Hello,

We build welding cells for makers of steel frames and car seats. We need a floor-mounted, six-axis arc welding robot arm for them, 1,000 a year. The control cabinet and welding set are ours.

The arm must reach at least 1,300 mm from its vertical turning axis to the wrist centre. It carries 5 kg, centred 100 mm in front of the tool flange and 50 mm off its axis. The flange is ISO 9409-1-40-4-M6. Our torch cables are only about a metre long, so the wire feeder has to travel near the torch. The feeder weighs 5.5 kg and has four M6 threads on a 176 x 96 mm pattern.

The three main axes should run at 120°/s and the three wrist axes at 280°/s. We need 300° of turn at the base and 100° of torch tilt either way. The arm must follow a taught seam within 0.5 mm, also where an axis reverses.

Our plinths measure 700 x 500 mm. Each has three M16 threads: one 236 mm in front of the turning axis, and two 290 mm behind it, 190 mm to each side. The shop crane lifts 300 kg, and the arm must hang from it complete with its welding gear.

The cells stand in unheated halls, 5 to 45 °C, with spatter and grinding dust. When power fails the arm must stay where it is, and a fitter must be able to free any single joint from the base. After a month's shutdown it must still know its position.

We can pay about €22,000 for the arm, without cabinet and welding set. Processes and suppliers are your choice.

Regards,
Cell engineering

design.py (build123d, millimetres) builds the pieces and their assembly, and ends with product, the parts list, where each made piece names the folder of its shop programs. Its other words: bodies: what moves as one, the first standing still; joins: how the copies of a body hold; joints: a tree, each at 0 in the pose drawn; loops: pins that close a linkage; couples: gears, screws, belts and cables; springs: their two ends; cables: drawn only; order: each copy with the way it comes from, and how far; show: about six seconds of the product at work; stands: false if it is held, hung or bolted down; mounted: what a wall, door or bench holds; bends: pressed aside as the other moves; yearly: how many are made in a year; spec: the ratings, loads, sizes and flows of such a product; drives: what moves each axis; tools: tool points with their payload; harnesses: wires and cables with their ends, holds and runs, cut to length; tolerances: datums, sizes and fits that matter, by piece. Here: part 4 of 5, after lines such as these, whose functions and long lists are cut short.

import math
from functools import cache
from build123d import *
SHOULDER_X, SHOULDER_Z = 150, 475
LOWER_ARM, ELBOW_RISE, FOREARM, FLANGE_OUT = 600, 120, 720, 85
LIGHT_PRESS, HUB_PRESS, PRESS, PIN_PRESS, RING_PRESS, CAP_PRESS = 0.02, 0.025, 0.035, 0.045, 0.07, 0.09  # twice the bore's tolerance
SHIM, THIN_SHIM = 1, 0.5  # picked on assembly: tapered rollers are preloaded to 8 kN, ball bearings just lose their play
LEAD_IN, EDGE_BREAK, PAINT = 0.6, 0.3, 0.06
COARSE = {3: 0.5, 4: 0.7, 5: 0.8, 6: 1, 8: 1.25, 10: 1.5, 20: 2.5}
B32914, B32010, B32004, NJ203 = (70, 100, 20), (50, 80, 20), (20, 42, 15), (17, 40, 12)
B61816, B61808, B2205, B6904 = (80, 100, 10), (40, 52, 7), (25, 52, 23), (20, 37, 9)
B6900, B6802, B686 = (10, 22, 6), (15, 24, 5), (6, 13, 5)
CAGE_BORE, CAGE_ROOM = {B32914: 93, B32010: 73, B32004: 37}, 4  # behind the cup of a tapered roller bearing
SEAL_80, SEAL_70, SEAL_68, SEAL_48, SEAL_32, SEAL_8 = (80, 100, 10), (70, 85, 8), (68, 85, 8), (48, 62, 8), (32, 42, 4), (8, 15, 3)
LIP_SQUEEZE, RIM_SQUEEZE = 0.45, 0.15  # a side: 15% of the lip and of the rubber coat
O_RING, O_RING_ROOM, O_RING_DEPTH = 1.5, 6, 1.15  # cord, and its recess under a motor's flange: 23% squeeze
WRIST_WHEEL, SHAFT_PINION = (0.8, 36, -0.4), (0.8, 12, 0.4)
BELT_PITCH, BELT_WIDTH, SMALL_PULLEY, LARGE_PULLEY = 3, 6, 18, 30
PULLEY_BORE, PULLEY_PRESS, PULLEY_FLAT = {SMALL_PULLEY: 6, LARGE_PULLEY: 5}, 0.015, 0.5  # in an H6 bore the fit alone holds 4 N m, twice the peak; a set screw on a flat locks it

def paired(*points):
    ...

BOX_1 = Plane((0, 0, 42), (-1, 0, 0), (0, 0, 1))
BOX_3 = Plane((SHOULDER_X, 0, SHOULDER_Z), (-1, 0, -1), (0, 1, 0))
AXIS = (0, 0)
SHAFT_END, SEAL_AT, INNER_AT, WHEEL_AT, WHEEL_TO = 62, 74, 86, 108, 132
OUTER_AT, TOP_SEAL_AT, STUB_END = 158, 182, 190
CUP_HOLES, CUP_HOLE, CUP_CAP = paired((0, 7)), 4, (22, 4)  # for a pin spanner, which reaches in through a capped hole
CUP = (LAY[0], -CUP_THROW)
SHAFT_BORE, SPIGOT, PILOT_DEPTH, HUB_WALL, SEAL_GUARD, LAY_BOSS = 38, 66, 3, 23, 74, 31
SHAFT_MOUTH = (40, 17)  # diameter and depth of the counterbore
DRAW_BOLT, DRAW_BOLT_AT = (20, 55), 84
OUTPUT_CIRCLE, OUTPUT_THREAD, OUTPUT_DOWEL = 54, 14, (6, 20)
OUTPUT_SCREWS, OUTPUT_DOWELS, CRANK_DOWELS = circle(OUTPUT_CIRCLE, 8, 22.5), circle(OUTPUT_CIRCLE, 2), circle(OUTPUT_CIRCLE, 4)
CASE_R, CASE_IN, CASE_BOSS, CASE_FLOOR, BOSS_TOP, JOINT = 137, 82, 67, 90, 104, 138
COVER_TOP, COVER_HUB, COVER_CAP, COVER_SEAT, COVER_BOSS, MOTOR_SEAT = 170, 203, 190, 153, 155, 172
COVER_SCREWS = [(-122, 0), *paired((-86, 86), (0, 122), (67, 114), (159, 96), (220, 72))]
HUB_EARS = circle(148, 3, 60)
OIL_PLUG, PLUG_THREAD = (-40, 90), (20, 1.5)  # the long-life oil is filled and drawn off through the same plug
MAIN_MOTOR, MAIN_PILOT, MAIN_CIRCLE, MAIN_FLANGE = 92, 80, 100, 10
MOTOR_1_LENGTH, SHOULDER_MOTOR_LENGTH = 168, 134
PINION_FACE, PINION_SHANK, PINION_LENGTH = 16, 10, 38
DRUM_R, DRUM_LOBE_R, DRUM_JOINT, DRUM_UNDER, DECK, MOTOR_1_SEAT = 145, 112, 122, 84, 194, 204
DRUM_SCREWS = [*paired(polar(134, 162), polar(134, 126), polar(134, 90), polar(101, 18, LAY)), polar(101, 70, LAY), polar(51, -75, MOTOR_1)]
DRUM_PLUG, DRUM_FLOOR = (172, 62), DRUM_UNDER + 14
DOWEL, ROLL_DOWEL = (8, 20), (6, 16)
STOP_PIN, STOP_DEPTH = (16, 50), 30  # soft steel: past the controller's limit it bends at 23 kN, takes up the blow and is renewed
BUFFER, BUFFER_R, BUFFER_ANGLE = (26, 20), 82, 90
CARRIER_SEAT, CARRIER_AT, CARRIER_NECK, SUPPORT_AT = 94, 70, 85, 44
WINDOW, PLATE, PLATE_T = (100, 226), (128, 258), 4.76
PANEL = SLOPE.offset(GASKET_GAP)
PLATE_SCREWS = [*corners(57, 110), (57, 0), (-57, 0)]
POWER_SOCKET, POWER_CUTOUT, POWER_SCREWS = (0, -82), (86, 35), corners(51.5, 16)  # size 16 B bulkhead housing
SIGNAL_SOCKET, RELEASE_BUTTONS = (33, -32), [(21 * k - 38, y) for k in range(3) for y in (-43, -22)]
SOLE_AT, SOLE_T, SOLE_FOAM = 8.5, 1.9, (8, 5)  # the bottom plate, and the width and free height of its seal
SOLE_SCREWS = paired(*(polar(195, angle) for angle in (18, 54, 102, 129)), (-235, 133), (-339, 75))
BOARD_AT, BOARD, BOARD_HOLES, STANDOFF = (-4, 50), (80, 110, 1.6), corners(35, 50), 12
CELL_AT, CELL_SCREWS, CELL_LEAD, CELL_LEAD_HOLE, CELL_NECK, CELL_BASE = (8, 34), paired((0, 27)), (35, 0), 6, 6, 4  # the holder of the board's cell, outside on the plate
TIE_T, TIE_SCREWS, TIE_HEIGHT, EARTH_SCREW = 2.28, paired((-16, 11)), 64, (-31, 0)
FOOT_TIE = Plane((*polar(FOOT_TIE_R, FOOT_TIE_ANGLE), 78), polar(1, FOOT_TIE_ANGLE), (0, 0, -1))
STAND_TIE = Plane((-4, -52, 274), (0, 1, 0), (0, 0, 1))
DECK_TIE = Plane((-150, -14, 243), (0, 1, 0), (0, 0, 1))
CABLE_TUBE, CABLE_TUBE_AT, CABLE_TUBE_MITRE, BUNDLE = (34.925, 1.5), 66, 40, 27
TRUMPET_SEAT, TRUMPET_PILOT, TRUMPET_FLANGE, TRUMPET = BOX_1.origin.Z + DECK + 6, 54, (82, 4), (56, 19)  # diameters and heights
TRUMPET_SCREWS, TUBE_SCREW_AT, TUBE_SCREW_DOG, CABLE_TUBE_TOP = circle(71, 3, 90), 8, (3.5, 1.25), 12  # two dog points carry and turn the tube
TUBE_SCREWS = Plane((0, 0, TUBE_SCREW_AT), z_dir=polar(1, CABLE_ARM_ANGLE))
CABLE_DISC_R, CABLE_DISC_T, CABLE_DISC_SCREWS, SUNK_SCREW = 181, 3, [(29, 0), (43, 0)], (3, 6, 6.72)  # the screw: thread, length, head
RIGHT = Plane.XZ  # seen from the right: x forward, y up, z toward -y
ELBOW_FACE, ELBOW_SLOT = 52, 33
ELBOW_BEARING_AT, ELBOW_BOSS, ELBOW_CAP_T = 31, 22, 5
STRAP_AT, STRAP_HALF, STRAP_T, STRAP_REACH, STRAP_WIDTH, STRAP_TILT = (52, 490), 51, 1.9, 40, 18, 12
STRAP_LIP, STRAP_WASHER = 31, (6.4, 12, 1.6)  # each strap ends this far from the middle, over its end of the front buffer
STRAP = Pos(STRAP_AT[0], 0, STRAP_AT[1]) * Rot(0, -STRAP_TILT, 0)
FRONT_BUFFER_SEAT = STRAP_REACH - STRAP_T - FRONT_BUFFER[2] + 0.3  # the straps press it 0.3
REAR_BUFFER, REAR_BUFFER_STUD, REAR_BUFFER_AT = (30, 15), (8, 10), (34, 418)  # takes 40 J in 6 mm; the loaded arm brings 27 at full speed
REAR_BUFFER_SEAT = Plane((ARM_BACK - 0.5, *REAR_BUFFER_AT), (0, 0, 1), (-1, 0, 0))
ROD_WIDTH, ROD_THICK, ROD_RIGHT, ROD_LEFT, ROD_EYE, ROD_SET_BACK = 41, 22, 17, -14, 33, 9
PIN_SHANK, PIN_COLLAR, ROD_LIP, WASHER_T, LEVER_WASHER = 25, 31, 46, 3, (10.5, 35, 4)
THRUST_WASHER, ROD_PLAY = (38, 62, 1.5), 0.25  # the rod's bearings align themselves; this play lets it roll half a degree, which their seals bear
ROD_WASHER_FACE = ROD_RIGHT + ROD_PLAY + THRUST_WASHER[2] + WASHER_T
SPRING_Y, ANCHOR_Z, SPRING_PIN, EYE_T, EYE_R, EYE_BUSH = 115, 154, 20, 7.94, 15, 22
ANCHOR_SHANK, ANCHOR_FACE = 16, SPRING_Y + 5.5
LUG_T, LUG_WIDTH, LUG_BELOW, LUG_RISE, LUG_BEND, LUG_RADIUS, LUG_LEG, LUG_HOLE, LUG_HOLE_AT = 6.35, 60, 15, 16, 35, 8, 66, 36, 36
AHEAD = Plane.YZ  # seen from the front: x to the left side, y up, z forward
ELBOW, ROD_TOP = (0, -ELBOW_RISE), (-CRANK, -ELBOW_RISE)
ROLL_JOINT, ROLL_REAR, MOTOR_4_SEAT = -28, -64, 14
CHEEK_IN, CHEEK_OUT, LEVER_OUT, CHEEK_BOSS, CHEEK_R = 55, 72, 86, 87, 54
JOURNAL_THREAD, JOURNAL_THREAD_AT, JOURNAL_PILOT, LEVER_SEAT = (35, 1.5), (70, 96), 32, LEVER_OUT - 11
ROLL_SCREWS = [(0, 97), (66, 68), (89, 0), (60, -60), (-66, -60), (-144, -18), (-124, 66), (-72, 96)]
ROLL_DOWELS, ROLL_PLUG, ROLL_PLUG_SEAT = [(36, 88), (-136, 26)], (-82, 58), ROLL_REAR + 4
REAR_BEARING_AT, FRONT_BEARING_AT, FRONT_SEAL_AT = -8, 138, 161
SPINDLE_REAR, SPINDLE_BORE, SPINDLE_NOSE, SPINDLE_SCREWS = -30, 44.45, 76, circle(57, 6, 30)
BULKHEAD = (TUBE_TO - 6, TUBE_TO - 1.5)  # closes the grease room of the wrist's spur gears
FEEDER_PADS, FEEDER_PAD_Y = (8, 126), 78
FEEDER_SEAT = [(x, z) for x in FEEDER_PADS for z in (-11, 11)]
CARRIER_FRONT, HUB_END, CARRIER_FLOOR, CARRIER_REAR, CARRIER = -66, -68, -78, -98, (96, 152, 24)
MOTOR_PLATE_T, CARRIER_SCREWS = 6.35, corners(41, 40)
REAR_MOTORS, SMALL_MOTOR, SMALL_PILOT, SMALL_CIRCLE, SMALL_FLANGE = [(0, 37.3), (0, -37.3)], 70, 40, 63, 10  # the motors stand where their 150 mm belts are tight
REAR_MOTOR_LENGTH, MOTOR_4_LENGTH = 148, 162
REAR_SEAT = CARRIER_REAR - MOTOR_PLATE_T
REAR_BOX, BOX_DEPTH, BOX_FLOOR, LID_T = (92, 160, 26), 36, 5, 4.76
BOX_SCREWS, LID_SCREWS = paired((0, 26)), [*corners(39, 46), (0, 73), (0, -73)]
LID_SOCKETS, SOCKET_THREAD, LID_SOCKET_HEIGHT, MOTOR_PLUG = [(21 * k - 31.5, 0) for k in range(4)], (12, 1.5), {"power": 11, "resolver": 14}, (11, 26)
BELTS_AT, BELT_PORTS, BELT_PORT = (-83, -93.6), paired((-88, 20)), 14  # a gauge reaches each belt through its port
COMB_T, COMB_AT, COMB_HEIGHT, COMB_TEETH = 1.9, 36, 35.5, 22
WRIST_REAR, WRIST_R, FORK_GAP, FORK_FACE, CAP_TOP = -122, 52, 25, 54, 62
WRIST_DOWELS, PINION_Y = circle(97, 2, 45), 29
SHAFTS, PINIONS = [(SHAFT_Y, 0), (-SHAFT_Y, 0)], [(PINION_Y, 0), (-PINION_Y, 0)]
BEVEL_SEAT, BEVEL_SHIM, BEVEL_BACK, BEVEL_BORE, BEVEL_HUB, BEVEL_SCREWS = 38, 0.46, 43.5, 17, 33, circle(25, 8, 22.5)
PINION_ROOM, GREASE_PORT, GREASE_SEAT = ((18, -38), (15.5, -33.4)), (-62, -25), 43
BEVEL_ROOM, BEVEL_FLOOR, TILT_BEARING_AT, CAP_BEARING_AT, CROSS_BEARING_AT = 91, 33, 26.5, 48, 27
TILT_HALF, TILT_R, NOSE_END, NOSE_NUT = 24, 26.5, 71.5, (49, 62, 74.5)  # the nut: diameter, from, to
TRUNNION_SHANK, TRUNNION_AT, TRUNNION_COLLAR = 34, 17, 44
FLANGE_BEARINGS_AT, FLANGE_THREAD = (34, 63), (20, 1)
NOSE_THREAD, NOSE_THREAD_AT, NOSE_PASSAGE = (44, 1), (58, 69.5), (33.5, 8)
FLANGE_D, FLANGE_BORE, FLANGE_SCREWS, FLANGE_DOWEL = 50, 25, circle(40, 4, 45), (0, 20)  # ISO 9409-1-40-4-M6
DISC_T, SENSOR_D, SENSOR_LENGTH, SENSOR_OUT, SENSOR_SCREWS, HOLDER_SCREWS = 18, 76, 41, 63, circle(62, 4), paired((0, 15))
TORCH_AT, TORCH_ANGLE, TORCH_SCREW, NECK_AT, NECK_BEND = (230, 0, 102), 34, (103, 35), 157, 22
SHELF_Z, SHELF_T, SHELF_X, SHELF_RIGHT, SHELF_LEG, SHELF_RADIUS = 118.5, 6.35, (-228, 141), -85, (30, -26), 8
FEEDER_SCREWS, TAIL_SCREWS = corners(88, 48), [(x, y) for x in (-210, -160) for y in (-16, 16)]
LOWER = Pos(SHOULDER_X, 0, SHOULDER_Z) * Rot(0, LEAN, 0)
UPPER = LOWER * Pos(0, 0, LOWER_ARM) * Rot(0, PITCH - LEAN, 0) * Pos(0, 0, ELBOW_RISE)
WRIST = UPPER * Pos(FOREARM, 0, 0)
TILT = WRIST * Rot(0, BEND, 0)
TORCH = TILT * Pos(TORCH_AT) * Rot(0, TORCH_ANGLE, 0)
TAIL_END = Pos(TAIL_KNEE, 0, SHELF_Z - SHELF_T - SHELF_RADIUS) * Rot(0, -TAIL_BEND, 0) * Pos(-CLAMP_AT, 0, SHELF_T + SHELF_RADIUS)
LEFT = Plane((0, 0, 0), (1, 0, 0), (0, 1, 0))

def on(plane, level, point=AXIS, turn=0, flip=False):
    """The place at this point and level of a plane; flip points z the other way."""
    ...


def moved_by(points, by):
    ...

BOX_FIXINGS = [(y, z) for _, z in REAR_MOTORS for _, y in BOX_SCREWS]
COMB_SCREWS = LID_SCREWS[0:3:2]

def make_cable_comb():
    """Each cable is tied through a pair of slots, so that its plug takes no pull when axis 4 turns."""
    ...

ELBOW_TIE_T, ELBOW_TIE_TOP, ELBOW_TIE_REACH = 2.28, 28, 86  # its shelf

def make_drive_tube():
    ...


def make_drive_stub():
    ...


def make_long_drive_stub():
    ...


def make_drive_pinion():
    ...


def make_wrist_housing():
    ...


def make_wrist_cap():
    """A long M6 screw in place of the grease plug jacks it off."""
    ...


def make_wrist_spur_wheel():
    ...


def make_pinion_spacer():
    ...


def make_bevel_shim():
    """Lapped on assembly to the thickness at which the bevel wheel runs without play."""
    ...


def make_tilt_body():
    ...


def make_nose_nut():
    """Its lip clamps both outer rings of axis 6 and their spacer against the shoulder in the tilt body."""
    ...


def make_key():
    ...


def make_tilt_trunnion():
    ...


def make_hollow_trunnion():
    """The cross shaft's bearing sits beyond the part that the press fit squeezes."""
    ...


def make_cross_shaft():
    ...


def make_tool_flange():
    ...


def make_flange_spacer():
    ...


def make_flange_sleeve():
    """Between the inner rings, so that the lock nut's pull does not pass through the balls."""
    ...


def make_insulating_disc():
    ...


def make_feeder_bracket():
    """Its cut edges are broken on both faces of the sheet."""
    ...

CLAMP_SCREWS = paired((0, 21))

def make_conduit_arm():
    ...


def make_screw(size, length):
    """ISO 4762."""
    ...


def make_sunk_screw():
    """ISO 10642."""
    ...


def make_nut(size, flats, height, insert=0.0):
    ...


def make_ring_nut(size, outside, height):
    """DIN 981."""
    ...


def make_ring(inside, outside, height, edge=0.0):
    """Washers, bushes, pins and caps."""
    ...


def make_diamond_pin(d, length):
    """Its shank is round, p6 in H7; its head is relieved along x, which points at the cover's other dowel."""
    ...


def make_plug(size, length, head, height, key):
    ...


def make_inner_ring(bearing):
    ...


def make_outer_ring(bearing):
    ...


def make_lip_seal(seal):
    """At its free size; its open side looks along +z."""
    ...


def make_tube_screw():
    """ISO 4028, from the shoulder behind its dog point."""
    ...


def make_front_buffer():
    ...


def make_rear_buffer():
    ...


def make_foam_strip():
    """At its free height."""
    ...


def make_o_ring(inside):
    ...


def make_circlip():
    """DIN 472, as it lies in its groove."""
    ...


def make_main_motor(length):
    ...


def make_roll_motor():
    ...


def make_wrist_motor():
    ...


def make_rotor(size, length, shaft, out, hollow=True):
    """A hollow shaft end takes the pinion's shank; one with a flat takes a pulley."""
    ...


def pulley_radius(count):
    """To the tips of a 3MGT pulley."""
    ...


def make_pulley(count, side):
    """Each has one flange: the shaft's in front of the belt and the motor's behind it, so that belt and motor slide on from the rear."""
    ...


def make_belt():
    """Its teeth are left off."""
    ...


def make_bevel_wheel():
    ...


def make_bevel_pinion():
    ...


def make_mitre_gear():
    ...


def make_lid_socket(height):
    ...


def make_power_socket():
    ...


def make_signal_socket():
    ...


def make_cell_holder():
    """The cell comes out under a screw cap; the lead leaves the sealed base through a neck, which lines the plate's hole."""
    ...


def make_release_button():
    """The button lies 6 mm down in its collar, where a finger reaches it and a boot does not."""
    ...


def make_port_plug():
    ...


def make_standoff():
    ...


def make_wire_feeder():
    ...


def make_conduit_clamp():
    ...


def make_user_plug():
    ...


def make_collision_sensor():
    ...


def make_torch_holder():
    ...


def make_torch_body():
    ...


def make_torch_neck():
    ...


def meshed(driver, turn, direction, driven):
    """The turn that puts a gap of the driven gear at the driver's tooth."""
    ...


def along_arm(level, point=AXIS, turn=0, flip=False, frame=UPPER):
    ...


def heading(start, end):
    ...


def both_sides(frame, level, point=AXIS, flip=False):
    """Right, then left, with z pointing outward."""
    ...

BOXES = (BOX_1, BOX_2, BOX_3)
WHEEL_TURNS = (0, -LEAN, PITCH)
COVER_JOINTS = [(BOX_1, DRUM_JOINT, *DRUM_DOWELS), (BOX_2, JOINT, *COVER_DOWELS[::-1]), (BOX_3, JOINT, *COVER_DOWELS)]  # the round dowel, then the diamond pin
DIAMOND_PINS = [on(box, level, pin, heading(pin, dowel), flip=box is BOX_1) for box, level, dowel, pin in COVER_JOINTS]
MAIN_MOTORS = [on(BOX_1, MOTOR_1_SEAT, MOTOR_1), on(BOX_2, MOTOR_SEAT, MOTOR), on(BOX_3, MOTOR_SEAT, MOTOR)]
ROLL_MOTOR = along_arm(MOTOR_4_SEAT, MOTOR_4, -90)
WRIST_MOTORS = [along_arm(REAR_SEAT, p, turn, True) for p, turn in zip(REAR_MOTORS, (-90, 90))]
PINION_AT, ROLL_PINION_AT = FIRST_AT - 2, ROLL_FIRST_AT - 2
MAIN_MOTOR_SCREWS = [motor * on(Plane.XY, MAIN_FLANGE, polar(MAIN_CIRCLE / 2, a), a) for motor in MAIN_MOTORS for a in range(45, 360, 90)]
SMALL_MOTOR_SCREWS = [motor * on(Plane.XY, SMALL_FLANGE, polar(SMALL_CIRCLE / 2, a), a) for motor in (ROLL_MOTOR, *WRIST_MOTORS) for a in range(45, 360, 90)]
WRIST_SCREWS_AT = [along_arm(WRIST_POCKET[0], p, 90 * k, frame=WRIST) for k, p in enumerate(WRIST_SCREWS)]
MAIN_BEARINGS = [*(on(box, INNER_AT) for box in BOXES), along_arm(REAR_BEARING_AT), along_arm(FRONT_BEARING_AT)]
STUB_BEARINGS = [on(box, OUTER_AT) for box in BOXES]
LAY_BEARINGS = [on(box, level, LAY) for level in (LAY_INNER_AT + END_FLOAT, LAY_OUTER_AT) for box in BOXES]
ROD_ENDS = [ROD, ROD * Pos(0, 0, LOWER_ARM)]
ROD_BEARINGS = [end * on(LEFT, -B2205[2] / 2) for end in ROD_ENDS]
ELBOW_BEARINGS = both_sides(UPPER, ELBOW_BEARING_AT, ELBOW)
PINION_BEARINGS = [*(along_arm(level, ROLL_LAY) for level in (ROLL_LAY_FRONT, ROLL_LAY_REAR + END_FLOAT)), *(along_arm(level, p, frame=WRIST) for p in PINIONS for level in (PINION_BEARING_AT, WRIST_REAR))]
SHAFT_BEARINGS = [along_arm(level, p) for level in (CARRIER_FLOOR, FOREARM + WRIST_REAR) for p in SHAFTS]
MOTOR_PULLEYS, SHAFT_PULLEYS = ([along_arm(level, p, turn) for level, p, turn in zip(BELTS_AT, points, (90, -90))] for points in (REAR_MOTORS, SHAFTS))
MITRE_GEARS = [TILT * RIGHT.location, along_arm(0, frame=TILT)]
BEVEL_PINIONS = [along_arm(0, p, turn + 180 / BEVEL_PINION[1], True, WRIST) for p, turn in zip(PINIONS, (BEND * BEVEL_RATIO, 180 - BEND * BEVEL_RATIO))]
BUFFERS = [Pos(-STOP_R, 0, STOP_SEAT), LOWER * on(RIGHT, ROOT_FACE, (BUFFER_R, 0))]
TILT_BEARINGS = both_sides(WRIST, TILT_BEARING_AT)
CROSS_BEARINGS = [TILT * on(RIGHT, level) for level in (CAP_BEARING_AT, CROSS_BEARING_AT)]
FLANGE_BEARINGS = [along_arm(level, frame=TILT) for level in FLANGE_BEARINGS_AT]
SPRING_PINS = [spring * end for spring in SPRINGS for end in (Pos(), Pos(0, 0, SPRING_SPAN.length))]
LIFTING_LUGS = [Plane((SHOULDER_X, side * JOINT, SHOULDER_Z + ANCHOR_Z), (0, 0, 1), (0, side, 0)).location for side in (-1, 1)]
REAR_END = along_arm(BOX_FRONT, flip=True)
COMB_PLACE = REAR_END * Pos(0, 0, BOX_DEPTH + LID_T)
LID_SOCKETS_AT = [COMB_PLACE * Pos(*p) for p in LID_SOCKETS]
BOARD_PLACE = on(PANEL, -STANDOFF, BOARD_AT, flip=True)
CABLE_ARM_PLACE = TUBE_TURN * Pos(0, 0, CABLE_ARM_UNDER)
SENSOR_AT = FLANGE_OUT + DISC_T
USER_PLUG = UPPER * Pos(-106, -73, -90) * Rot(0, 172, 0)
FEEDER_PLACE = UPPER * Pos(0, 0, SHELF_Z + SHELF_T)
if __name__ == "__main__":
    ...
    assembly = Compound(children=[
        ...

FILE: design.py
        COMB_PLACE * make_cable_comb(),  # Cable comb-1
        *[along_arm(0, p) * make_drive_tube() for p in SHAFTS],  # Drive tube
        along_arm(0, SHAFTS[0], 90) * make_drive_stub(),  # Drive stub-1
        along_arm(0, SHAFTS[1], -90) * make_long_drive_stub(),  # Long drive stub-1
        *[along_arm(0, p, meshed(WRIST_WHEEL, 0, 0, SHAFT_PINION)) * make_drive_pinion() for p in SHAFTS],  # Drive pinion
        WRIST * make_wrist_housing(),  # Wrist housing-1
        *[at * make_wrist_cap() for at in both_sides(WRIST, 0)],  # Wrist cap
        *[along_arm(0, p, frame=WRIST) * make_wrist_spur_wheel() for p in PINIONS],  # Wrist spur wheel
        *[along_arm(0, p, frame=WRIST) * make_pinion_spacer() for p in PINIONS],  # Pinion spacer
        *[at * make_bevel_shim() for at in both_sides(TILT, BEVEL_SEAT)],  # Bevel shim
        TILT * make_tilt_body(),  # Tilt body-1
        TILT * LEFT.location * make_tilt_trunnion(),  # Tilt trunnion-1
        TILT * RIGHT.location * make_hollow_trunnion(),  # Hollow trunnion-1
        TILT * RIGHT.location * make_cross_shaft(),  # Cross shaft-1
        along_arm(0, frame=TILT) * make_tool_flange(),  # Tool flange-1
        along_arm(0, frame=TILT) * make_flange_spacer(),  # Flange spacer-1
        along_arm(0, frame=TILT) * make_flange_sleeve(),  # Flange sleeve-1
        along_arm(0, frame=TILT) * make_nose_nut(),  # Nose nut-1
        along_arm(FLANGE_OUT, frame=TILT) * make_insulating_disc(),  # Insulating disc-1
        UPPER * make_feeder_bracket(),  # Feeder bracket-1
        UPPER * make_conduit_arm(),  # Conduit arm-1
        MAIN_MOTORS[0] * make_main_motor(MOTOR_1_LENGTH),  # Turn motor-1
        MAIN_MOTORS[0] * make_rotor(MAIN_MOTOR, MOTOR_1_LENGTH, 19, MOTOR_1_SEAT - PINION_AT - PINION_FACE),  # Turn rotor-1
        *[at * make_main_motor(SHOULDER_MOTOR_LENGTH) for at in MAIN_MOTORS[1:]],  # Shoulder motor
        *[at * make_rotor(MAIN_MOTOR, SHOULDER_MOTOR_LENGTH, 19, MOTOR_SEAT - PINION_AT - PINION_FACE) for at in MAIN_MOTORS[1:]],  # Shoulder rotor
        ROLL_MOTOR * make_roll_motor(),  # Roll motor-1
        ROLL_MOTOR * make_rotor(SMALL_MOTOR, MOTOR_4_LENGTH, 15, MOTOR_4_SEAT - ROLL_PINION_AT - PINION_FACE),  # Roll rotor-1
        *[at * make_wrist_motor() for at in WRIST_MOTORS],  # Wrist motor
        *[at * make_rotor(SMALL_MOTOR, REAR_MOTOR_LENGTH, 12, 25, False) for at in WRIST_MOTORS],  # Wrist rotor
        *[at * make_pulley(SMALL_PULLEY, -1) for at in MOTOR_PULLEYS],  # Motor pulley
        *[at * make_pulley(LARGE_PULLEY, 1) for at in SHAFT_PULLEYS],  # Shaft pulley
        *[at * on(AHEAD, d / 2 - PULLEY_FLAT + 4) * make_plug(3, 4, 0, 0, 1.5) for pulleys, d in zip((MOTOR_PULLEYS, SHAFT_PULLEYS), PULLEY_BORE.values()) for at in pulleys],  # Pulley screw
        *[along_arm(level, turn=turn) * make_belt() for level, turn in zip(BELTS_AT, (0, 180))],  # Toothed belt
        *[at * make_mitre_gear() for at in MITRE_GEARS],  # Mitre gear
        *[at * make_bevel_pinion() for at in BEVEL_PINIONS],  # Bevel pinion
        *[at * make_bevel_wheel() for at in both_sides(TILT, PINION_Y)],  # Bevel wheel
        *[at * make_inner_ring(B32914) for at in MAIN_BEARINGS],  # Main bearing inner
        *[at * make_outer_ring(B32914) for at in MAIN_BEARINGS],  # Main bearing outer
        *[at * make_inner_ring(B32010) for at in STUB_BEARINGS],  # Stub bearing inner
        *[at * make_outer_ring(B32010) for at in STUB_BEARINGS],  # Stub bearing outer
        *[at * make_inner_ring(NJ203) for at in LAY_BEARINGS],  # Intermediate bearing inner
        *[at * make_outer_ring(NJ203) for at in LAY_BEARINGS],  # Intermediate bearing outer
        on(BOX_3, SUPPORT_AT) * make_inner_ring(B61816),  # Support bearing inner-1
        on(BOX_3, SUPPORT_AT) * make_outer_ring(B61816),  # Support bearing outer-1
        *[at * make_inner_ring(B2205) for at in ROD_BEARINGS],  # Rod bearing inner
        *[at * make_outer_ring(B2205) for at in ROD_BEARINGS],  # Rod bearing outer
        *[at * make_inner_ring(B32004) for at in ELBOW_BEARINGS],  # Elbow bearing inner
        *[at * make_outer_ring(B32004) for at in ELBOW_BEARINGS],  # Elbow bearing outer
        *[at * make_inner_ring(B6900) for at in PINION_BEARINGS],  # Pinion bearing inner
        *[at * make_outer_ring(B6900) for at in PINION_BEARINGS],  # Pinion bearing outer
        *[at * make_inner_ring(B686) for at in SHAFT_BEARINGS],  # Shaft bearing inner
        *[at * make_outer_ring(B686) for at in SHAFT_BEARINGS],  # Shaft bearing outer
        *[at * make_inner_ring(B61808) for at in TILT_BEARINGS],  # Tilt bearing inner
        *[at * make_outer_ring(B61808) for at in TILT_BEARINGS],  # Tilt bearing outer
        *[at * make_inner_ring(B6802) for at in CROSS_BEARINGS],  # Cross bearing inner
        *[at * make_outer_ring(B6802) for at in CROSS_BEARINGS],  # Cross bearing outer
        *[at * make_inner_ring(B6904) for at in FLANGE_BEARINGS],  # Flange bearing inner
        *[at * make_outer_ring(B6904) for at in FLANGE_BEARINGS],  # Flange bearing outer
        *[on(box, SEAL_AT) * make_lip_seal(SEAL_68) for box in BOXES],  # Output seal
        along_arm(ROLL_REAR + 4) * make_lip_seal(SEAL_70),  # Roll seal-1
        on(BOX_1, TOP_SEAL_AT + SEAL_48[2], flip=True) * make_lip_seal(SEAL_48),  # Top seal-1
        along_arm(FRONT_SEAL_AT + SEAL_80[2], flip=True) * make_lip_seal(SEAL_80),  # Forearm seal-1
        *[at * make_lip_seal(SEAL_32) for at in both_sides(UPPER, ELBOW_FACE - LEAD_IN, ELBOW, True)],  # Elbow seal
        *[along_arm(BULKHEAD[0] + 0.5, p) * make_lip_seal(SEAL_8) for p in SHAFTS],  # Shaft seal
        *[at * make_ring(0, CAGE_BORE[B32004] + 2 * RIM_SQUEEZE, ELBOW_CAP_T, 1) for at in both_sides(UPPER, ELBOW_BOSS, ELBOW)],  # Elbow cap
        *[at * make_ring(0, CUP_CAP[0] + 2 * RIM_SQUEEZE, CUP_CAP[1], LEAD_IN) for at in (*(on(box, CASE_IN + 0.5, CUP) for box in BOXES), on(BOX_1, DECK - 0.5, CUP, flip=True))],  # Cup cap
        *[UPPER * on(LEFT, CARRIER[0] / 2, p) * make_port_plug() for p in BELT_PORTS],  # Port plug
        Pos(0, 0, SOLE_AT) * make_foam_strip(),  # Foam strip-1
        *[on(box, COVER_CAP - 9, CUP) * make_ring(0, NJ203[1] + 2 * RIM_SQUEEZE, 7, 1) for box in BOXES[1:]],  # Sealing cap
        *[on(box, STUB_END - SHAFT_MOUTH[1]) * make_ring(0, SHAFT_MOUTH[0] + 2 * RIM_SQUEEZE, 7, 1) for box in BOXES[1:]],  # Shaft cap
        *[at * Pos(0, 0, -O_RING_DEPTH / 2) * make_o_ring(MAIN_PILOT + O_RING_ROOM - 2 * O_RING) for at in MAIN_MOTORS],  # Main motor O-ring
        ROLL_MOTOR * Pos(0, 0, -O_RING_DEPTH / 2) * make_o_ring(SMALL_PILOT + O_RING_ROOM - 2 * O_RING),  # Roll motor O-ring-1
        *[on(box, OUTER_AT - SHIM) * make_ring(B32010[0] + 0.1, 62, SHIM) for box in BOXES],  # Main shim
        along_arm(REAR_BEARING_AT - SHIM) * make_ring(B32914[0] + 0.1, 80, SHIM),  # Roll shim-1
        *[at * make_ring(B61808[0] + 0.1, TRUNNION_COLLAR, THIN_SHIM) for at in both_sides(TILT, TILT_BEARING_AT + B61808[2])],  # Tilt shim
        WRIST * on(RIGHT, CAP_BEARING_AT + B6802[2]) * make_ring(21, B6802[1] - 0.1, THIN_SHIM),  # Cross shim-1
        along_arm(FLANGE_BEARINGS_AT[0] - THIN_SHIM, frame=TILT) * make_ring(32, B6904[1] - 0.1, THIN_SHIM),  # Mitre shim-1
        *[end * on(RIGHT, B2205[2] / 2) * make_circlip() for end in ROD_ENDS],  # Rod circlip
        *[at * make_plug(PLUG_THREAD[0], 10, 26, 4, 10) for at in (on(BOX_1, DECK, DRUM_PLUG), *(on(box, COVER_TOP, p) for box, p in zip(BOXES[1:], paired(OIL_PLUG)[::-1])), along_arm(ROLL_PLUG_SEAT, ROLL_PLUG, flip=True))],  # Oil plug
        *[at * make_ring(STOP_PIN[0] - 0.5, *BUFFER, LEAD_IN) for at in BUFFERS],  # Buffer
        LOWER * STRAP * on(AHEAD, FRONT_BUFFER_SEAT) * make_front_buffer(),  # Front buffer-1
        LOWER * REAR_BUFFER_SEAT.location * make_rear_buffer(),  # Rear buffer-1
        *[end * on(RIGHT, ROD_RIGHT + ROD_PLAY) * make_ring(*THRUST_WASHER) for end in ROD_ENDS],  # Thrust washer
        *[at * on(RIGHT, -EYE_T / 2) * make_ring(SPRING_PIN, EYE_BUSH + PRESS, 8) for at in SPRING_PINS],  # Spring bush
        *[at * make_ring_nut(JOURNAL_THREAD[0], 52, 8) for at in both_sides(UPPER, CHEEK_BOSS, ELBOW)],  # Journal nut
        along_arm(FLANGE_BEARINGS_AT[0], flip=True, frame=TILT) * make_ring_nut(FLANGE_THREAD[0], 32, 6),  # Flange nut-1
        *[at * Pos(0, 0, -STOP_DEPTH) * make_ring(0, *STOP_PIN, 1.6) for at in BUFFERS],  # Stop pin
        *[on(box, SHAFT_END - OUTPUT_DOWEL[1] / 2, turn=turn) * Pos(*p) * make_ring(0, *OUTPUT_DOWEL, LEAD_IN) for box, turn, points in zip(BOXES, WHEEL_TURNS, (OUTPUT_DOWELS, OUTPUT_DOWELS, CRANK_DOWELS)) for p in points],  # Output dowel
        *[on(box, level - DOWEL[1] / 2, dowel) * make_ring(0, *DOWEL, LEAD_IN) for box, level, dowel, _ in COVER_JOINTS],  # Cover dowel
        *[place * make_diamond_pin(*DOWEL) for place in DIAMOND_PINS],  # Diamond pin
        along_arm(ROLL_JOINT - ROLL_DOWEL[1] / 2, ROLL_DOWELS[1]) * make_ring(0, *ROLL_DOWEL, LEAD_IN),  # Roll dowel-1
        along_arm(ROLL_JOINT, ROLL_DOWELS[0], heading(*ROLL_DOWELS), flip=True) * make_diamond_pin(*ROLL_DOWEL),  # Roll diamond pin-1
        *[along_arm(WRIST_REAR - 5, p, frame=WRIST) * make_ring(0, 4, 10, 0.4) for p in WRIST_DOWELS],  # Wrist dowel
        along_arm(FLANGE_OUT - 8, FLANGE_DOWEL, frame=TILT) * make_ring(0, 6, 16, LEAD_IN),  # Flange dowel-1
        *[at * make_key() for at in MITRE_GEARS],  # Key
        *[on(box, SHAFT_END - HUB_WALL, turn=turn) * on(Plane.XY, 0, p, flip=True) * make_screw(8, 35) for box, turn in zip(BOXES[:2], WHEEL_TURNS) for p in OUTPUT_SCREWS],  # Output screw
        on(BOX_3, DRAW_BOLT_AT) * make_screw(*DRAW_BOLT),  # Crank screw-1
        *[on(BOX_1, DRUM_UNDER + 8, p, flip=True) * make_screw(8, 40) for p in DRUM_SCREWS],  # Bottom screw
        *[on(box, COVER_SEAT, p) * make_screw(10, 35) for box in BOXES[1:] for p in COVER_SCREWS],  # Cover screw
        *[on(BOX_3, COVER_HUB - 1, p) * make_screw(8, 12) for p in HUB_EARS],  # Hub screw
        *[at * make_screw(6, 20) for at in MAIN_MOTOR_SCREWS],  # Main motor screw
        *[at * make_screw(5, 20) for at in SMALL_MOTOR_SCREWS[:4]],  # Roll motor screw
        *[at * make_screw(5, 16) for at in SMALL_MOTOR_SCREWS[4:]],  # Wrist motor screw
        *[at * make_screw(10, 20) for at in (*(lug * Pos(0, 0, LUG_T) for lug in LIFTING_LUGS), *both_sides(UPPER, SPRING_Y + 7, ELBOW))],  # Spring screw
        *[at * make_ring(10.5, 30, 2.5) for at in both_sides(UPPER, SPRING_Y + 4.5, ELBOW)],  # Spring washer
        *[at * make_ring(SPRING_PIN, 28, 1) for at in both_sides(Pos(), ANCHOR_FACE - PAINT - 1, (SHOULDER_X, SHOULDER_Z + ANCHOR_Z))],  # Anchor washer
        *[end * on(RIGHT, ROD_WASHER_FACE + more) * make_screw(8, 25) for end, more in zip(ROD_ENDS, (0, ELBOW_TIE_T))],  # Rod screw
        UPPER * on(RIGHT, -LEVER_SEAT, ROD_TOP, flip=True) * make_ring(*LEVER_WASHER),  # Lever washer-1
        UPPER * on(RIGHT, -LEVER_SEAT - LEVER_WASHER[2], ROD_TOP, flip=True) * make_screw(10, 20),  # Lever screw-1
        *[at * make_ring(*STRAP_WASHER) for at in both_sides(LOWER, STRAP_HALF + STRAP_T, STRAP_AT)],  # Strap washer
        *[at * make_screw(6, 12) for at in both_sides(LOWER, STRAP_HALF + STRAP_T + STRAP_WASHER[2], STRAP_AT)],  # Strap screw
        *[along_arm(ROLL_JOINT - 26, p, flip=True) * make_screw(5, 35) for p in ROLL_SCREWS],  # Roll cover screw
        *[along_arm(CARRIER_FLOOR + 6, p, flip=True) * make_screw(6, 55) for p in SPINDLE_SCREWS],  # Spindle screw
        *[along_arm(REAR_SEAT, p, flip=True) * make_screw(5, 16) for p in CARRIER_SCREWS],  # Carrier screw
        *[REAR_END * Pos(*p, BOX_FLOOR) * make_screw(4, 12) for p in BOX_FIXINGS],  # Box screw
        *[COMB_PLACE * Pos(*p, COMB_T * (p in COMB_SCREWS)) * make_screw(4, 12) for p in LID_SCREWS],  # Lid screw
        *[at * make_lid_socket(LID_SOCKET_HEIGHT["power"]) for at in LID_SOCKETS_AT[:2]],  # Motor socket
        *[at * make_lid_socket(LID_SOCKET_HEIGHT["resolver"]) for at in LID_SOCKETS_AT[2:]],  # Resolver socket

        *[at * make_screw(5, 16) for at in WRIST_SCREWS_AT],  # Wrist screw
        *[at * make_plug(6, 6, 0, 0, 3) for at in (*both_sides(WRIST, CAP_TOP), WRIST * on(RIGHT, GREASE_SEAT, GREASE_PORT))],  # Grease plug
        *[at * Pos(*p) * make_screw(4, 10) for at in both_sides(TILT, BEVEL_BACK) for p in BEVEL_SCREWS],  # Bevel screw
        *[on(PANEL, PLATE_T, p) * make_screw(5, 16) for p in PLATE_SCREWS],  # Plate screw
        *[on(Plane.XY, SOLE_AT - SOLE_T, p, flip=True) * make_screw(5, 10) for p in SOLE_SCREWS],  # Sole screw
        *[on(tie, TIE_T, p) * make_screw(5, 10) for tie in (FOOT_TIE, STAND_TIE, DECK_TIE) for p in TIE_SCREWS],  # Bracket screw
        *[Pos(*p, TRUMPET_SEAT + TRUMPET_FLANGE[1]) * make_screw(5, 12) for p in TRUMPET_SCREWS],  # Trumpet screw
        *[CABLE_ARM_PLACE * on(Plane.XY, -CABLE_DISC_T, p, flip=True) * make_sunk_screw() for p in CABLE_DISC_SCREWS],  # Cable disc screw
        *[Pos(0, 0, TRUMPET_SEAT) * on(TUBE_SCREWS, side * CABLE_TUBE[0] / 2, flip=side < 0) * make_tube_screw() for side in (1, -1)],  # Tube screw
        on(FOOT_TIE, 0, EARTH_SCREW) * make_ring(5.3, 10, 1.8),  # Earth washer-1
        on(FOOT_TIE, 1.8, EARTH_SCREW) * make_screw(5, 10),  # Earth screw-1
        on(PANEL, PLATE_T, POWER_SOCKET) * make_power_socket(),  # Power socket-1
        *[on(PANEL, PLATE_T + 4, p) * make_screw(4, 8) for p in moved_by(POWER_SCREWS, POWER_SOCKET)],  # Socket screw
        on(PANEL, PLATE_T, CELL_AT) * make_cell_holder(),  # Cell holder-1
        *[on(PANEL, PLATE_T + CELL_BASE, p) * make_screw(4, 8) for p in moved_by(CELL_SCREWS, CELL_AT)],  # Cell holder screw
        on(PANEL, PLATE_T, SIGNAL_SOCKET) * make_signal_socket(),  # Signal socket-1
        on(PANEL, -4, SIGNAL_SOCKET) * make_nut(20, 24, 4),  # Socket nut-1
        *[on(PANEL, PLATE_T, p) * make_release_button() for p in RELEASE_BUTTONS],  # Brake release button
        *[on(PANEL, -3, p) * make_nut(12, 15, 3) for p in RELEASE_BUTTONS],  # Button nut
        *[on(PANEL, 0, p, flip=True) * make_standoff() for p in moved_by(BOARD_HOLES, BOARD_AT)],  # Standoff
        *[BOARD_PLACE * Pos(*p, BOARD[2]) * make_screw(3, 6) for p in BOARD_HOLES],  # Board screw
        FEEDER_PLACE * make_wire_feeder(),  # Wire feeder-1
        UPPER * TAIL_END * make_conduit_clamp(),  # Conduit clamp-1
        USER_PLUG * make_user_plug(),  # User plug-1
        *[UPPER * on(RIGHT, -FEEDER_PAD_Y - SHELF_T, p, flip=True) * make_ring(8.4, 16, 1.6) for p in FEEDER_SEAT],  # Seat washer
        *[UPPER * on(RIGHT, -FEEDER_PAD_Y - SHELF_T - 1.6, p, flip=True) * make_screw(8, 20) for p in FEEDER_SEAT],  # Seat screw
        *[UPPER * on(Plane.XY, SHELF_Z, p, flip=True) * make_screw(6, 16) for p in FEEDER_SCREWS],  # Feeder screw
        *[UPPER * TAIL_END * on(Plane.XY, -SHELF_T, p, flip=True) * make_screw(6, 16) for p in CLAMP_SCREWS],  # Clamp screw
        *[UPPER * Pos(*p, SHELF_Z + SHELF_T) * make_screw(6, 20) for p in TAIL_SCREWS],  # Conduit arm screw
        *[UPPER * on(Plane.XY, SHELF_Z - SHELF_T, p, flip=True) * make_nut(6, 10, 5.2, 1.8) for p in TAIL_SCREWS],  # Conduit arm nut
        *[along_arm(FLANGE_OUT + 8, p, frame=TILT) * make_ring(6.4, 12, 1.6) for p in FLANGE_SCREWS],  # Flange washer
        *[along_arm(FLANGE_OUT + 9.6, p, frame=TILT) * make_screw(6, 16) for p in FLANGE_SCREWS],  # Flange screw
        along_arm(SENSOR_AT, frame=TILT) * make_collision_sensor(),  # Collision sensor-1
        *[along_arm(SENSOR_AT + SENSOR_LENGTH - 6, p, frame=TILT) * make_screw(5, 45) for p in SENSOR_SCREWS],  # Sensor screw
        TILT * make_torch_holder(),  # Torch holder-1
        *[along_arm(SENSOR_AT + SENSOR_OUT + 8, p, frame=TILT) * make_screw(6, 16) for p in HOLDER_SCREWS],  # Holder screw
        TORCH * on(RIGHT, 9, TORCH_SCREW) * make_screw(5, 16),  # Torch screw-1
        TORCH * make_torch_body(),  # Torch body-1
        TORCH * make_torch_neck(),  # Torch neck-1
    ])


# ================================================================ the product
def copies(name, *numbers):
    return [f"{name}-{k}" for k in numbers]


def every(name, last, first=1):
    return copies(name, *range(first, last + 1))


def one(*names):
    return [f"{name}-1" for name in names]


def rings(name, number):
    return [f"{name} bearing inner-{number}", f"{name} bearing outer-{number}"]


def at(frame, x=0, y=0, z=0):
    return [round(v, 3) for v in (frame * Pos(x, y, z)).position]


def toward(frame, x=0, y=0, z=0):
    return [round(v, 6) for v in (frame * Pos(x, y, z)).position - frame.position]


ORANGE, BLACK, STEEL = "#e0701a paint", "black paint", "steel"
IRON, ALUMINIUM, GEAR_STEEL, SHEET = "ductile iron", "aluminium A356", "case-hardening steel 16MnCr5", "mild steel S235"
MADE = {
    (IRON, ORANGE): ["Foot", "Stand", "Lower arm", "Crank", "Parallel rod", "Bottom cover"],
    ("cast iron", ORANGE): ["Right gear cover", "Left gear cover"],
    (ALUMINIUM, ORANGE): ["Arm housing", "Roll cover", "Motor carrier", "Connection box", "Wrist housing"],  # heat treated to T6 before machining
    (GEAR_STEEL, STEEL): ["Main wheel", "Crank wheel", "Intermediate shaft", "Intermediate wheel", "Motor pinion", "Roll pinion shaft", "Roll intermediate wheel", "Roll wheel", "Drive pinion", "Wrist spur wheel"],
    ("alloy steel 42CrMo4", STEEL): ["Eccentric cup", "Crank pin", "Lever pin", "Drive stub", "Long drive stub", "Tilt trunnion", "Hollow trunnion", "Cross shaft"],
    ("alloy steel 42CrMo4", ORANGE): ["Anchor pin", "Elbow journal", "Spring lug", "Spring eye"],
    ("alloy steel 42CrMo4", "blackened steel"): ["Tool flange", "Nose nut"],
    ("cast steel", "blackened steel"): ["Tilt body"],
    ("structural steel S355", ORANGE): ["Bearing carrier", "Rod washer", "Roll spindle", "Tube plug", "Forearm tube", "Tube flange"],
    ("structural steel S355", STEEL): ["Drive tube", "Pinion spacer", "Flange spacer", "Flange sleeve"],
    (SHEET, ORANGE): ["Connector plate", "Bottom plate", "Cable fence", "Lifting lug", "Arm strap", "Elbow bracket", "Motor plate", "Tie bracket"],
    (SHEET, BLACK): ["Feeder bracket", "Conduit arm", "Cable comb"],
    ("stainless steel 304", STEEL): ["Bevel shim", "Cable tube", "Cable arm"],
    ("aluminium 6061-T6", ORANGE): ["Wrist cap", "Box lid"],
    ("spring steel", ORANGE): ["Balancing spring"],
    ("phenolic laminate", "dark grey plastic"): ["Insulating disc"],
    ("aluminium 6061-T6", "aluminium"): ["Cable trumpet"],
    ("acetal (POM)", "black plastic"): ["Guide bush", "Cable disc"],
    ("rubber NBR", "black rubber"): ["Plate gasket"],
    ("FR4", "green plastic"): ["Measurement board"],
}

# Bearing: its catalogue name, then for each copy what its inner and its outer ring sit in.
BEARINGS = {
    "Main": ("tapered roller bearing 32914 70x100x20", [("Main wheel-1", "Bottom cover-1"), ("Main wheel-2", "Stand-1"), ("Crank wheel-1", "Stand-1"), ("Roll spindle-1", "Arm housing-1"), ("Roll spindle-1", "Arm housing-1")]),
    "Stub": ("tapered roller bearing 32010 50x80x20", [("Main wheel-1", "Stand-1"), ("Main wheel-2", "Right gear cover-1"), ("Crank wheel-1", "Left gear cover-1")]),
    "Intermediate": ("cylindrical roller bearing NJ203 17x40x12", list(zip(2 * every("Intermediate shaft", 3), every("Eccentric cup", 6)))),
    "Support": ("ball bearing 61816-2RS 80x100x10", [("Bearing carrier-1", "Lower arm-1")]),
    "Rod": ("sealed spherical roller bearing BS2-2205-2RS 25x52x23", [("Crank pin-1", "Parallel rod-1"), ("Lever pin-1", "Parallel rod-1")]),  # it bears 44 kN at rest and follows its pin's tilt; the rod pulls 10.6 at most
    "Elbow": ("tapered roller bearing 32004 20x42x15", [("Elbow journal-1", "Lower arm-1"), ("Elbow journal-2", "Lower arm-1")]),
    "Pinion": ("ball bearing 6900-2Z 10x22x6", [("Roll pinion shaft-1", "Arm housing-1"), ("Roll pinion shaft-1", "Roll cover-1"), *((pinion, "Wrist housing-1") for pinion in copies("Bevel pinion", 1, 1, 2, 2))]),
    "Shaft": ("ball bearing 686-2Z 6x13x5", [("Drive stub-1", "Motor carrier-1"), ("Long drive stub-1", "Motor carrier-1"), ("Drive pinion-1", "Wrist housing-1"), ("Drive pinion-2", "Wrist housing-1")]),
    "Tilt": ("ball bearing 61808-2RS 40x52x7", [("Hollow trunnion-1", "Wrist housing-1"), ("Tilt trunnion-1", "Wrist housing-1")]),
    "Cross": ("ball bearing 6802 15x24x5", [("Cross shaft-1", "Wrist cap-1"), ("Cross shaft-1", "Hollow trunnion-1")]),
    "Flange": ("ball bearing 61904-2RS 20x37x9", 2 * [("Tool flange-1", "Tilt body-1")]),
}
SEATED = [pair for name, (_, seats) in BEARINGS.items() for k, seat in enumerate(seats, 1) for pair in zip(rings(name, k), seat)]
# Screws are of class 12.9. All but the earth screw, and the ring nuts, are set in medium thread locker, which is not listed under joins
PAINTED_SCREWS = {"Cover": "M10x35", "Main motor": "M6x20", "Roll motor": "M5x20", "Wrist motor": "M5x16", "Spring": "M10x20", "Strap": "M6x12", "Roll cover": "M5x35", "Carrier": "M5x16", "Lid": "M4x12", "Wrist": "M5x16", "Plate": "M5x16", "Lever": "M10x20"}
BLACK_SCREWS = {"Output": "M8x35", "Crank": "M20x55", "Bottom": "M8x40", "Rod": "M8x25", "Spindle": "M6x55", "Box": "M4x12", "Bracket": "M5x10", "Socket": "M4x8", "Board": "M3x6", "Earth": "M5x10", "Seat": "M8x20", "Feeder": "M6x16", "Clamp": "M6x16",
                "Conduit arm": "M6x20", "Flange": "M6x16", "Sensor": "M5x45", "Holder": "M6x16", "Torch": "M5x16", "Bevel": "M4x10", "Sole": "M5x10", "Hub": "M8x12", "Trumpet": "M5x12", "Cell holder": "M4x8"}


def bought(name, finish=STEEL, **more):
    return {"bought": name, "finish": finish, **more}


def threads(size, start, end, points=(AXIS,), pitch=None, male=False):
    return [{"male": male, "d": size, "pitch": pitch or COARSE[size], "from": [*p, start], "to": [*p, end]} for p in points]


def servo(name, rating, brake, frame, rotor, **more):
    unit = f"AC servo motor {rating} with shaft seal, resolver and 24 V spring-applied brake of {brake} Nm"
    return {f"{name} motor": bought(unit, ORANGE, grams=frame, **more), f"{name} rotor": bought(unit, grams=rotor)}


PIECES = {
    **{name: {"folder": name.lower().replace(" ", "_"), "material": material, "finish": finish} for (material, finish), names in MADE.items() for name in names},
    **{f"{name} bearing {ring}": bought(kind) for name, (kind, _) in BEARINGS.items() for ring in ("inner", "outer")},
    **{f"{name} screw": bought(f"ISO4762 {size}", ORANGE) for name, size in PAINTED_SCREWS.items()},
    **{f"{name} screw": bought(f"ISO4762 {size}", "blackened steel") for name, size in BLACK_SCREWS.items()},
    **servo("Turn", "1 kW 3.2 Nm", 3, 5200, 1600),
    **servo("Shoulder", "0.8 kW 2.6 Nm", 3, 4500, 1300),
    **servo("Roll", "0.25 kW 0.8 Nm", 1, 2200, 600),
    **servo("Wrist", "0.2 kW 0.64 Nm", 1, 1400, 450, threads=threads(4, REAR_MOTOR_LENGTH, REAR_MOTOR_LENGTH - 9, BOX_SCREWS)),
    **{f"{name} pulley": bought(f"steel timing pulley {count}-3MGT-06 with one flange, bore {PULLEY_BORE[count]} H6", threads=[{"male": False, "d": 3, "pitch": COARSE[3], "from": [PULLEY_BORE[count] / 2, 0, 0], "to": [pulley_radius(count), 0, 0]}])
       for name, count in (("Motor", SMALL_PULLEY), ("Shaft", LARGE_PULLEY))},
    "Toothed belt": bought("timing belt 150-3MGT-6", "black rubber", material="rubber CR"),
    "Mitre gear": bought("stock mitre gear, module 1.5, 20 teeth, case-hardened and ground, bore 12 with keyway"),
    "Bevel pinion": bought("bevel pinion shaft, module 1.25, 11 teeth, case-hardened, lapped and sold with its wheel"),
    "Bevel wheel": bought("bevel wheel, module 1.25, 70 teeth, case-hardened, lapped and sold with its pinion"),
    **{f"{name} seal": bought("radial shaft seal {}x{}x{}".format(*seal), "black rubber", material="rubber NBR")
       for name, seal in (("Output", SEAL_68), ("Top", SEAL_48), ("Roll", SEAL_70), ("Forearm", SEAL_80), ("Elbow", SEAL_32), ("Shaft", SEAL_8))},
    "Sealing cap": bought("sealing cap VK 40x7", ORANGE, material="rubber NBR"),
    **{f"{name} cap": bought(f"sealing cap VK {size}", "black rubber", material="rubber NBR") for name, size in (("Shaft", "40x7"), ("Elbow", "37x5"), ("Cup", "22x4"))},
    "Port plug": bought("blanking plug for a 14 mm hole", "black rubber", material="rubber NBR"),
    "Foam strip": bought("self-adhesive closed-cell CR foam strip 8x5", "black rubber", material="foam"),
    "Main motor O-ring": bought("ORING 83x1.5", "black rubber", material="rubber NBR"),
    "Roll motor O-ring": bought("ORING 43x1.5", "black rubber", material="rubber NBR"),
    "Main shim": bought("shim ring DIN 988 50x62x1"),
    **{f"{name} shim": bought(f"shim ring {size}") for name, size in (("Roll", "70x80x1"), ("Tilt", "40x44x0.5"), ("Cross", "21x24x0.5"), ("Mitre", "32x37x0.5"))},
    "Rod circlip": bought("circlip DIN 472 52x2", "blackened steel", material="spring steel", flexible=True),
    "Oil plug": bought("screw plug M20x1.5 with captive NBR seal", ORANGE, material="steel", threads=threads(PLUG_THREAD[0], 0, -10, pitch=PLUG_THREAD[1], male=True)),
    "Buffer": bought("polyurethane buffer sleeve 26x20 for a 16 mm pin, 92 Shore A", "black rubber", material="TPU"),
    "Front buffer": bought("polyurethane buffer block 74x22x26, 95 Shore A", "#e0701a plastic", material="TPU"),
    "Rear buffer": bought("polyurethane buffer 30x15 with M8x10 stud, 95 Shore A", "black rubber", material="TPU", threads=threads(REAR_BUFFER_STUD[0], 0, -REAR_BUFFER_STUD[1], male=True)),
    "Thrust washer": bought("PTFE-lined thrust washer 38x62x1.5"),
    "Spring bush": bought("wrapped bronze plain bush 20x22x8", "bronze", material="phosphor bronze"),
    "Journal nut": bought("lock nut DIN 981 KM7 M35x1.5", ORANGE, material="steel", threads=threads(JOURNAL_THREAD[0], 0, 8, pitch=JOURNAL_THREAD[1])),
    "Flange nut": bought("lock nut DIN 981 KM4 M20x1", threads=threads(FLANGE_THREAD[0], 0, 6, pitch=FLANGE_THREAD[1])),
    "Stop pin": bought("ISO2338 16x50"),
    "Output dowel": bought("hardened dowel pin ISO 8734 6x20"),
    "Cover dowel": bought("ISO2338 8x20"),
    "Diamond pin": bought("hardened diamond locating pin 8x20, shank p6, head 7.97", material="steel"),
    "Roll dowel": bought("ISO2338 6x16"),
    "Roll diamond pin": bought("hardened diamond locating pin 6x16, shank p6, head 5.97", material="steel"),
    "Wrist dowel": bought("ISO2338 4x10"),
    "Flange dowel": bought("ISO2338 6x16"),
    "Key": bought("parallel key DIN 6885 A 4x4x10"),
    "Spring washer": bought("large washer ISO 7093 M10", ORANGE, material="steel"),
    "Lever washer": bought("hardened fixture washer 10.5x35x4", ORANGE, material="steel"),
    "Anchor washer": bought("shim ring DIN 988 20x28x1"),
    "Earth washer": bought("serrated lock washer DIN 6798 A 5.3"),
    "Seat washer": bought("ISO7089 M8"),
    "Flange washer": bought("ISO7089 M6"),
    "Strap washer": bought("ISO7089 M6", ORANGE),
    "Cable disc screw": bought("ISO10642 M3x6", "blackened steel"),
    "Grease plug": bought("ISO4026 M6x6", "blackened steel"),
    "Pulley screw": bought("ISO4026 M3x4", "blackened steel"),
    "Tube screw": bought("set screw with dog point ISO 4028 M5x10", "blackened steel", threads=threads(5, 10 - TUBE_SCREW_DOG[1], 0, male=True)),
    "Conduit arm nut": bought("ISO7040 M6"),
    **{f"{name} socket": bought(f"sealed M12 panel socket with flying leads, {kind}", grams=20, threads=threads(SOCKET_THREAD[0], 0, -6, pitch=SOCKET_THREAD[1], male=True))
       for name, kind in (("Motor", "M-coded, 5 poles and earth, 630 V 8 A"), ("Resolver", "A-coded, 8 poles"))},
    "Power socket": bought("heavy-duty bulkhead socket size 16 B, 72 crimp contacts 10 A 250 V and earth", "grey paint", grams=240),
    "Signal socket": bought("M23 panel socket, 12 contacts", grams=60, threads=threads(20, 0, -18, pitch=1.5, male=True)),
    "Socket nut": bought("panel nut M20x1.5", threads=threads(20, 0, 4, pitch=1.5)),
    "Brake release button": bought("push button 12 mm with guard collar, changeover, 24 V 2 A, IP65", "black plastic", grams=10, threads=threads(12, 0, -18, pitch=0.75, male=True)),
    "Button nut": bought("panel nut M12x0.75", threads=threads(12, 0, 3, pitch=0.75)),
    "Standoff": bought("hexagon spacer M3x12, male and female", "brass", threads=threads(3, 0, -4, male=True) + threads(3, STANDOFF, STANDOFF - 7)),
    "Cell holder": bought("sealed holder with screw cap and lead, with its lithium cell ER34615 3.6 V 19 Ah", "black plastic", grams=160),
    "Wire feeder": bought("robot wire feeder, four rolls, 42 V", "dark grey paint", grams=5500, threads=threads(6, 0, 14, FEEDER_SCREWS)),
    "Conduit clamp": bought("conduit holder NW 48 with brass inserts", "black plastic", material="PA6", threads=threads(6, 0, 12, CLAMP_SCREWS)),
    "User plug": bought("round cable plug M23, 12 poles", "dark grey paint", grams=70),
    "Collision sensor": bought("torch collision sensor", "dark grey paint", grams=600, threads=threads(6, SENSOR_OUT, SENSOR_OUT - 9.5, HOLDER_SCREWS)),
    "Torch holder": bought("torch holder with clamp ring", "aluminium", material="aluminium", threads=[{"male": False, "d": 5, "pitch": 0.8, **{end: at(TILT.inverse() * TORCH, TORCH_SCREW[0], y, TORCH_SCREW[1]) for end, y in (("from", 1), ("to", 9))}}]),
    "Torch body": bought("MIG robot torch body 350 A", "dark grey paint", grams=650),
    "Torch neck": bought("MIG torch neck 22 degrees with gas nozzle and contact tip", "chrome", grams=420, threads=[{"male": True, "d": 19, "pitch": 1, "from": [NECK_AT, 0, 0], "to": [NECK_AT - 20, 0, 0]}]),
}
PIECES["Torch body"]["threads"] = [{**PIECES["Torch neck"]["threads"][0], "male": False}]
PIECES["Balancing spring"]["set"] = True  # its ends are coned once the lugs are in
PIECES["Nose nut"]["threads"] = threads(NOSE_THREAD[0], NOSE_NUT[1], NOSE_THREAD_AT[1] + 0.5, pitch=NOSE_THREAD[1])
PIECES["Tilt body"]["threads"] = [{"male": True, "d": NOSE_THREAD[0], "pitch": NOSE_THREAD[1], "from": [NOSE_THREAD_AT[1], 0, 0], "to": [NOSE_THREAD_AT[0] + 2, 0, 0]}]
PIECES["Elbow journal"]["threads"] = threads(JOURNAL_THREAD[0], *JOURNAL_THREAD_AT, pitch=JOURNAL_THREAD[1], male=True)
PIECES["Arm housing"]["threads"] = [{"male": False, "d": JOURNAL_THREAD[0], "pitch": JOURNAL_THREAD[1], "from": [0, side * CHEEK_BOSS, -ELBOW_RISE], "to": [0, side * (JOURNAL_THREAD_AT[0] - 1), -ELBOW_RISE]} for side in (1, -1)]

LID_SOCKET_NAMES = every("Motor socket", 2) + every("Resolver socket", 2)
DRIVE_STUBS = one("Drive stub", "Long drive stub")
BODIES = {
    "foot": one("Foot", "Main wheel", "Main shim"),
    "stand": [*one("Stand", "Bottom cover", "Right gear cover", "Left gear cover", "Bearing carrier", "Turn motor", "Top seal"), *every("Shoulder motor", 2), *every("Output seal", 3), *every("Sealing cap", 2),
              *every("Oil plug", 3), *every("Cover dowel", 3), *every("Diamond pin", 3), *every("Bottom screw", 10), *every("Cover screw", 22), *every("Main motor screw", 12), *every("Anchor pin", 2), *every("Anchor washer", 2), *every("Lifting lug", 2), *every("Spring screw", 2),
              *every("Tie bracket", 3, 2), *every("Bracket screw", 6, 3), *every("Main motor O-ring", 3), *every("Eccentric cup", 6), *every("Cup cap", 4),
              *one("Cable trumpet", "Cable tube", "Cable arm", "Cable disc"), *every("Cable disc screw", 2), *every("Trumpet screw", 3), *every("Tube screw", 2), *every("Hub screw", 3)],
    "lower arm": [*one("Lower arm", "Front buffer", "Rear buffer"), "Main wheel-2", "Main shim-2", "Shaft cap-1", "Stop pin-2", "Buffer-2", *every("Output dowel", 4, 3), *every("Output screw", 16, 9), *every("Strap screw", 2),
                  *every("Arm strap", 2), *every("Strap washer", 2), *every("Elbow seal", 2), *every("Elbow cap", 2)],
    "crank": [*one("Crank", "Crank pin", "Rod washer", "Thrust washer", "Rod screw", "Crank wheel", "Crank screw"), "Main shim-3", "Shaft cap-2", *every("Output dowel", 8, 5)],
    "rod": one("Parallel rod") + every("Rod circlip", 2),
    "arm housing": [*one("Arm housing", "Roll cover", "Roll motor", "Roll motor O-ring", "Roll seal", "Forearm seal", "Elbow bracket", "Feeder bracket", "Conduit arm", "Wire feeder", "Conduit clamp", "Lever pin", "Lever washer", "Lever screw"),
                    "Oil plug-4", "Rod washer-2", "Thrust washer-2", "Rod screw-2", "Roll dowel-1", "Roll diamond pin-1",
                    *every("Elbow journal", 2), *every("Journal nut", 2), *every("Spring screw", 4, 3), *every("Spring washer", 2), *every("Roll motor screw", 4), *every("Roll cover screw", 8), *every("Seat washer", 4), *every("Seat screw", 4),
                    *every("Feeder screw", 4), *every("Clamp screw", 2), *every("Conduit arm screw", 4), *every("Conduit arm nut", 4)],
    "forearm": [*one("Roll spindle", "Roll wheel", "Roll shim", "Tube plug", "Forearm tube", "Tube flange", "Motor carrier", "Motor plate", "Connection box", "Box lid", "Cable comb", "Wrist housing", "Cross shim"), *every("Wrist motor", 2),
                *every("Toothed belt", 2), *every("Wrist cap", 2), *every("Grease plug", 3), *every("Wrist dowel", 2), *every("Wrist screw", 4), *every("Wrist motor screw", 8), *every("Spindle screw", 6), *every("Carrier screw", 4),
                *every("Box screw", 4), *every("Lid screw", 6), *every("Pinion spacer", 2), *every("Shaft seal", 2), *every("Port plug", 2), *LID_SOCKET_NAMES],
    "tilt body": [*one("Tilt body", "Tilt trunnion", "Hollow trunnion", "Flange spacer", "Mitre shim", "Nose nut"), *every("Tilt shim", 2), "Bevel wheel-2", "Bevel shim-2", *every("Bevel screw", 16, 9)],
    "flange": [*one("Tool flange", "Flange sleeve", "Flange nut", "Flange dowel", "Insulating disc", "Collision sensor", "Torch holder", "Torch screw", "Torch body", "Torch neck"), "Mitre gear-2", "Key-2", *every("Flange screw", 4),
               *every("Sensor screw", 4), *every("Flange washer", 4), *every("Holder screw", 2)],
    "mitre gear": one("Mitre gear"),  # pressed and keyed to the cross shaft; a body of its own only to count its turn from the tilt body
    "cross shaft": [*one("Cross shaft", "Key", "Bevel wheel", "Bevel shim"), *every("Bevel screw", 8)],
    "user plug": one("User plug"),
    **{f"intermediate {k}": [f"Intermediate shaft-{k}", f"Intermediate wheel-{k}"] for k in (1, 2, 3)},
    "intermediate 4": one("Roll pinion shaft", "Roll intermediate wheel"),
    **{f"rotor {k}": [rotor, f"Motor pinion-{k}"] for k, rotor in enumerate(["Turn rotor-1", "Shoulder rotor-1", "Shoulder rotor-2", "Roll rotor-1"], 1)},
    **{f"rotor {k + 4}": [f"Wrist rotor-{k}", f"Motor pulley-{k}", f"Pulley screw-{k}"] for k in (1, 2)},
    **{f"drive shaft {k + 4}": [f"Drive tube-{k}", DRIVE_STUBS[k - 1], f"Drive pinion-{k}", f"Shaft pulley-{k}", f"Pulley screw-{k + 2}"] for k in (1, 2)},
    **{f"wrist pinion {k + 4}": [f"Bevel pinion-{k}", f"Wrist spur wheel-{k}"] for k in (1, 2)},
    **{f"spring {k}": [f"Spring lug-{k}", f"Spring bush-{2 * k - 1}"] for k in (1, 2)},
    **{f"spring {k} top": [f"Spring eye-{k}", f"Spring bush-{2 * k}", f"Balancing spring-{k}"] for k in (1, 2)},
}
for members in BODIES.values():
    members += [ring for ring, seat in SEATED if seat in members]

SLIDING = [(ring, seat) for ring, seat in SEATED if ring in every("Shaft bearing inner", 4, 3) + one("Cross bearing inner", "Support bearing inner")]  # these go together blind, and float
GLUED = [
    *((ring, seat) for ring, seat in SEATED if ring in [*every("Pinion bearing outer", 6), *every("Shaft bearing outer", 4), "Support bearing outer-1", "Cross bearing outer-2"]),  # retaining compound
    *zip(every("Eccentric cup", 6), one("Bottom cover", "Stand", "Stand", "Stand", "Right gear cover", "Left gear cover")),  # slow retaining compound, which cures once the mesh is set
    *zip(every("Output dowel", 8) + ["Stop pin-2"], copies("Main wheel", 1, 1, 2, 2) + 4 * one("Crank wheel") + one("Lower arm")),  # m6 in H7, with retaining compound
    *zip(every("Grease plug", 3), every("Wrist cap", 2) + one("Wrist housing")),  # thread sealant
    ("Foam strip-1", "Bottom plate-1"),  # by its self-adhesive back
    ("Front buffer-1", "Lower arm-1"),  # bonded to its seat
]
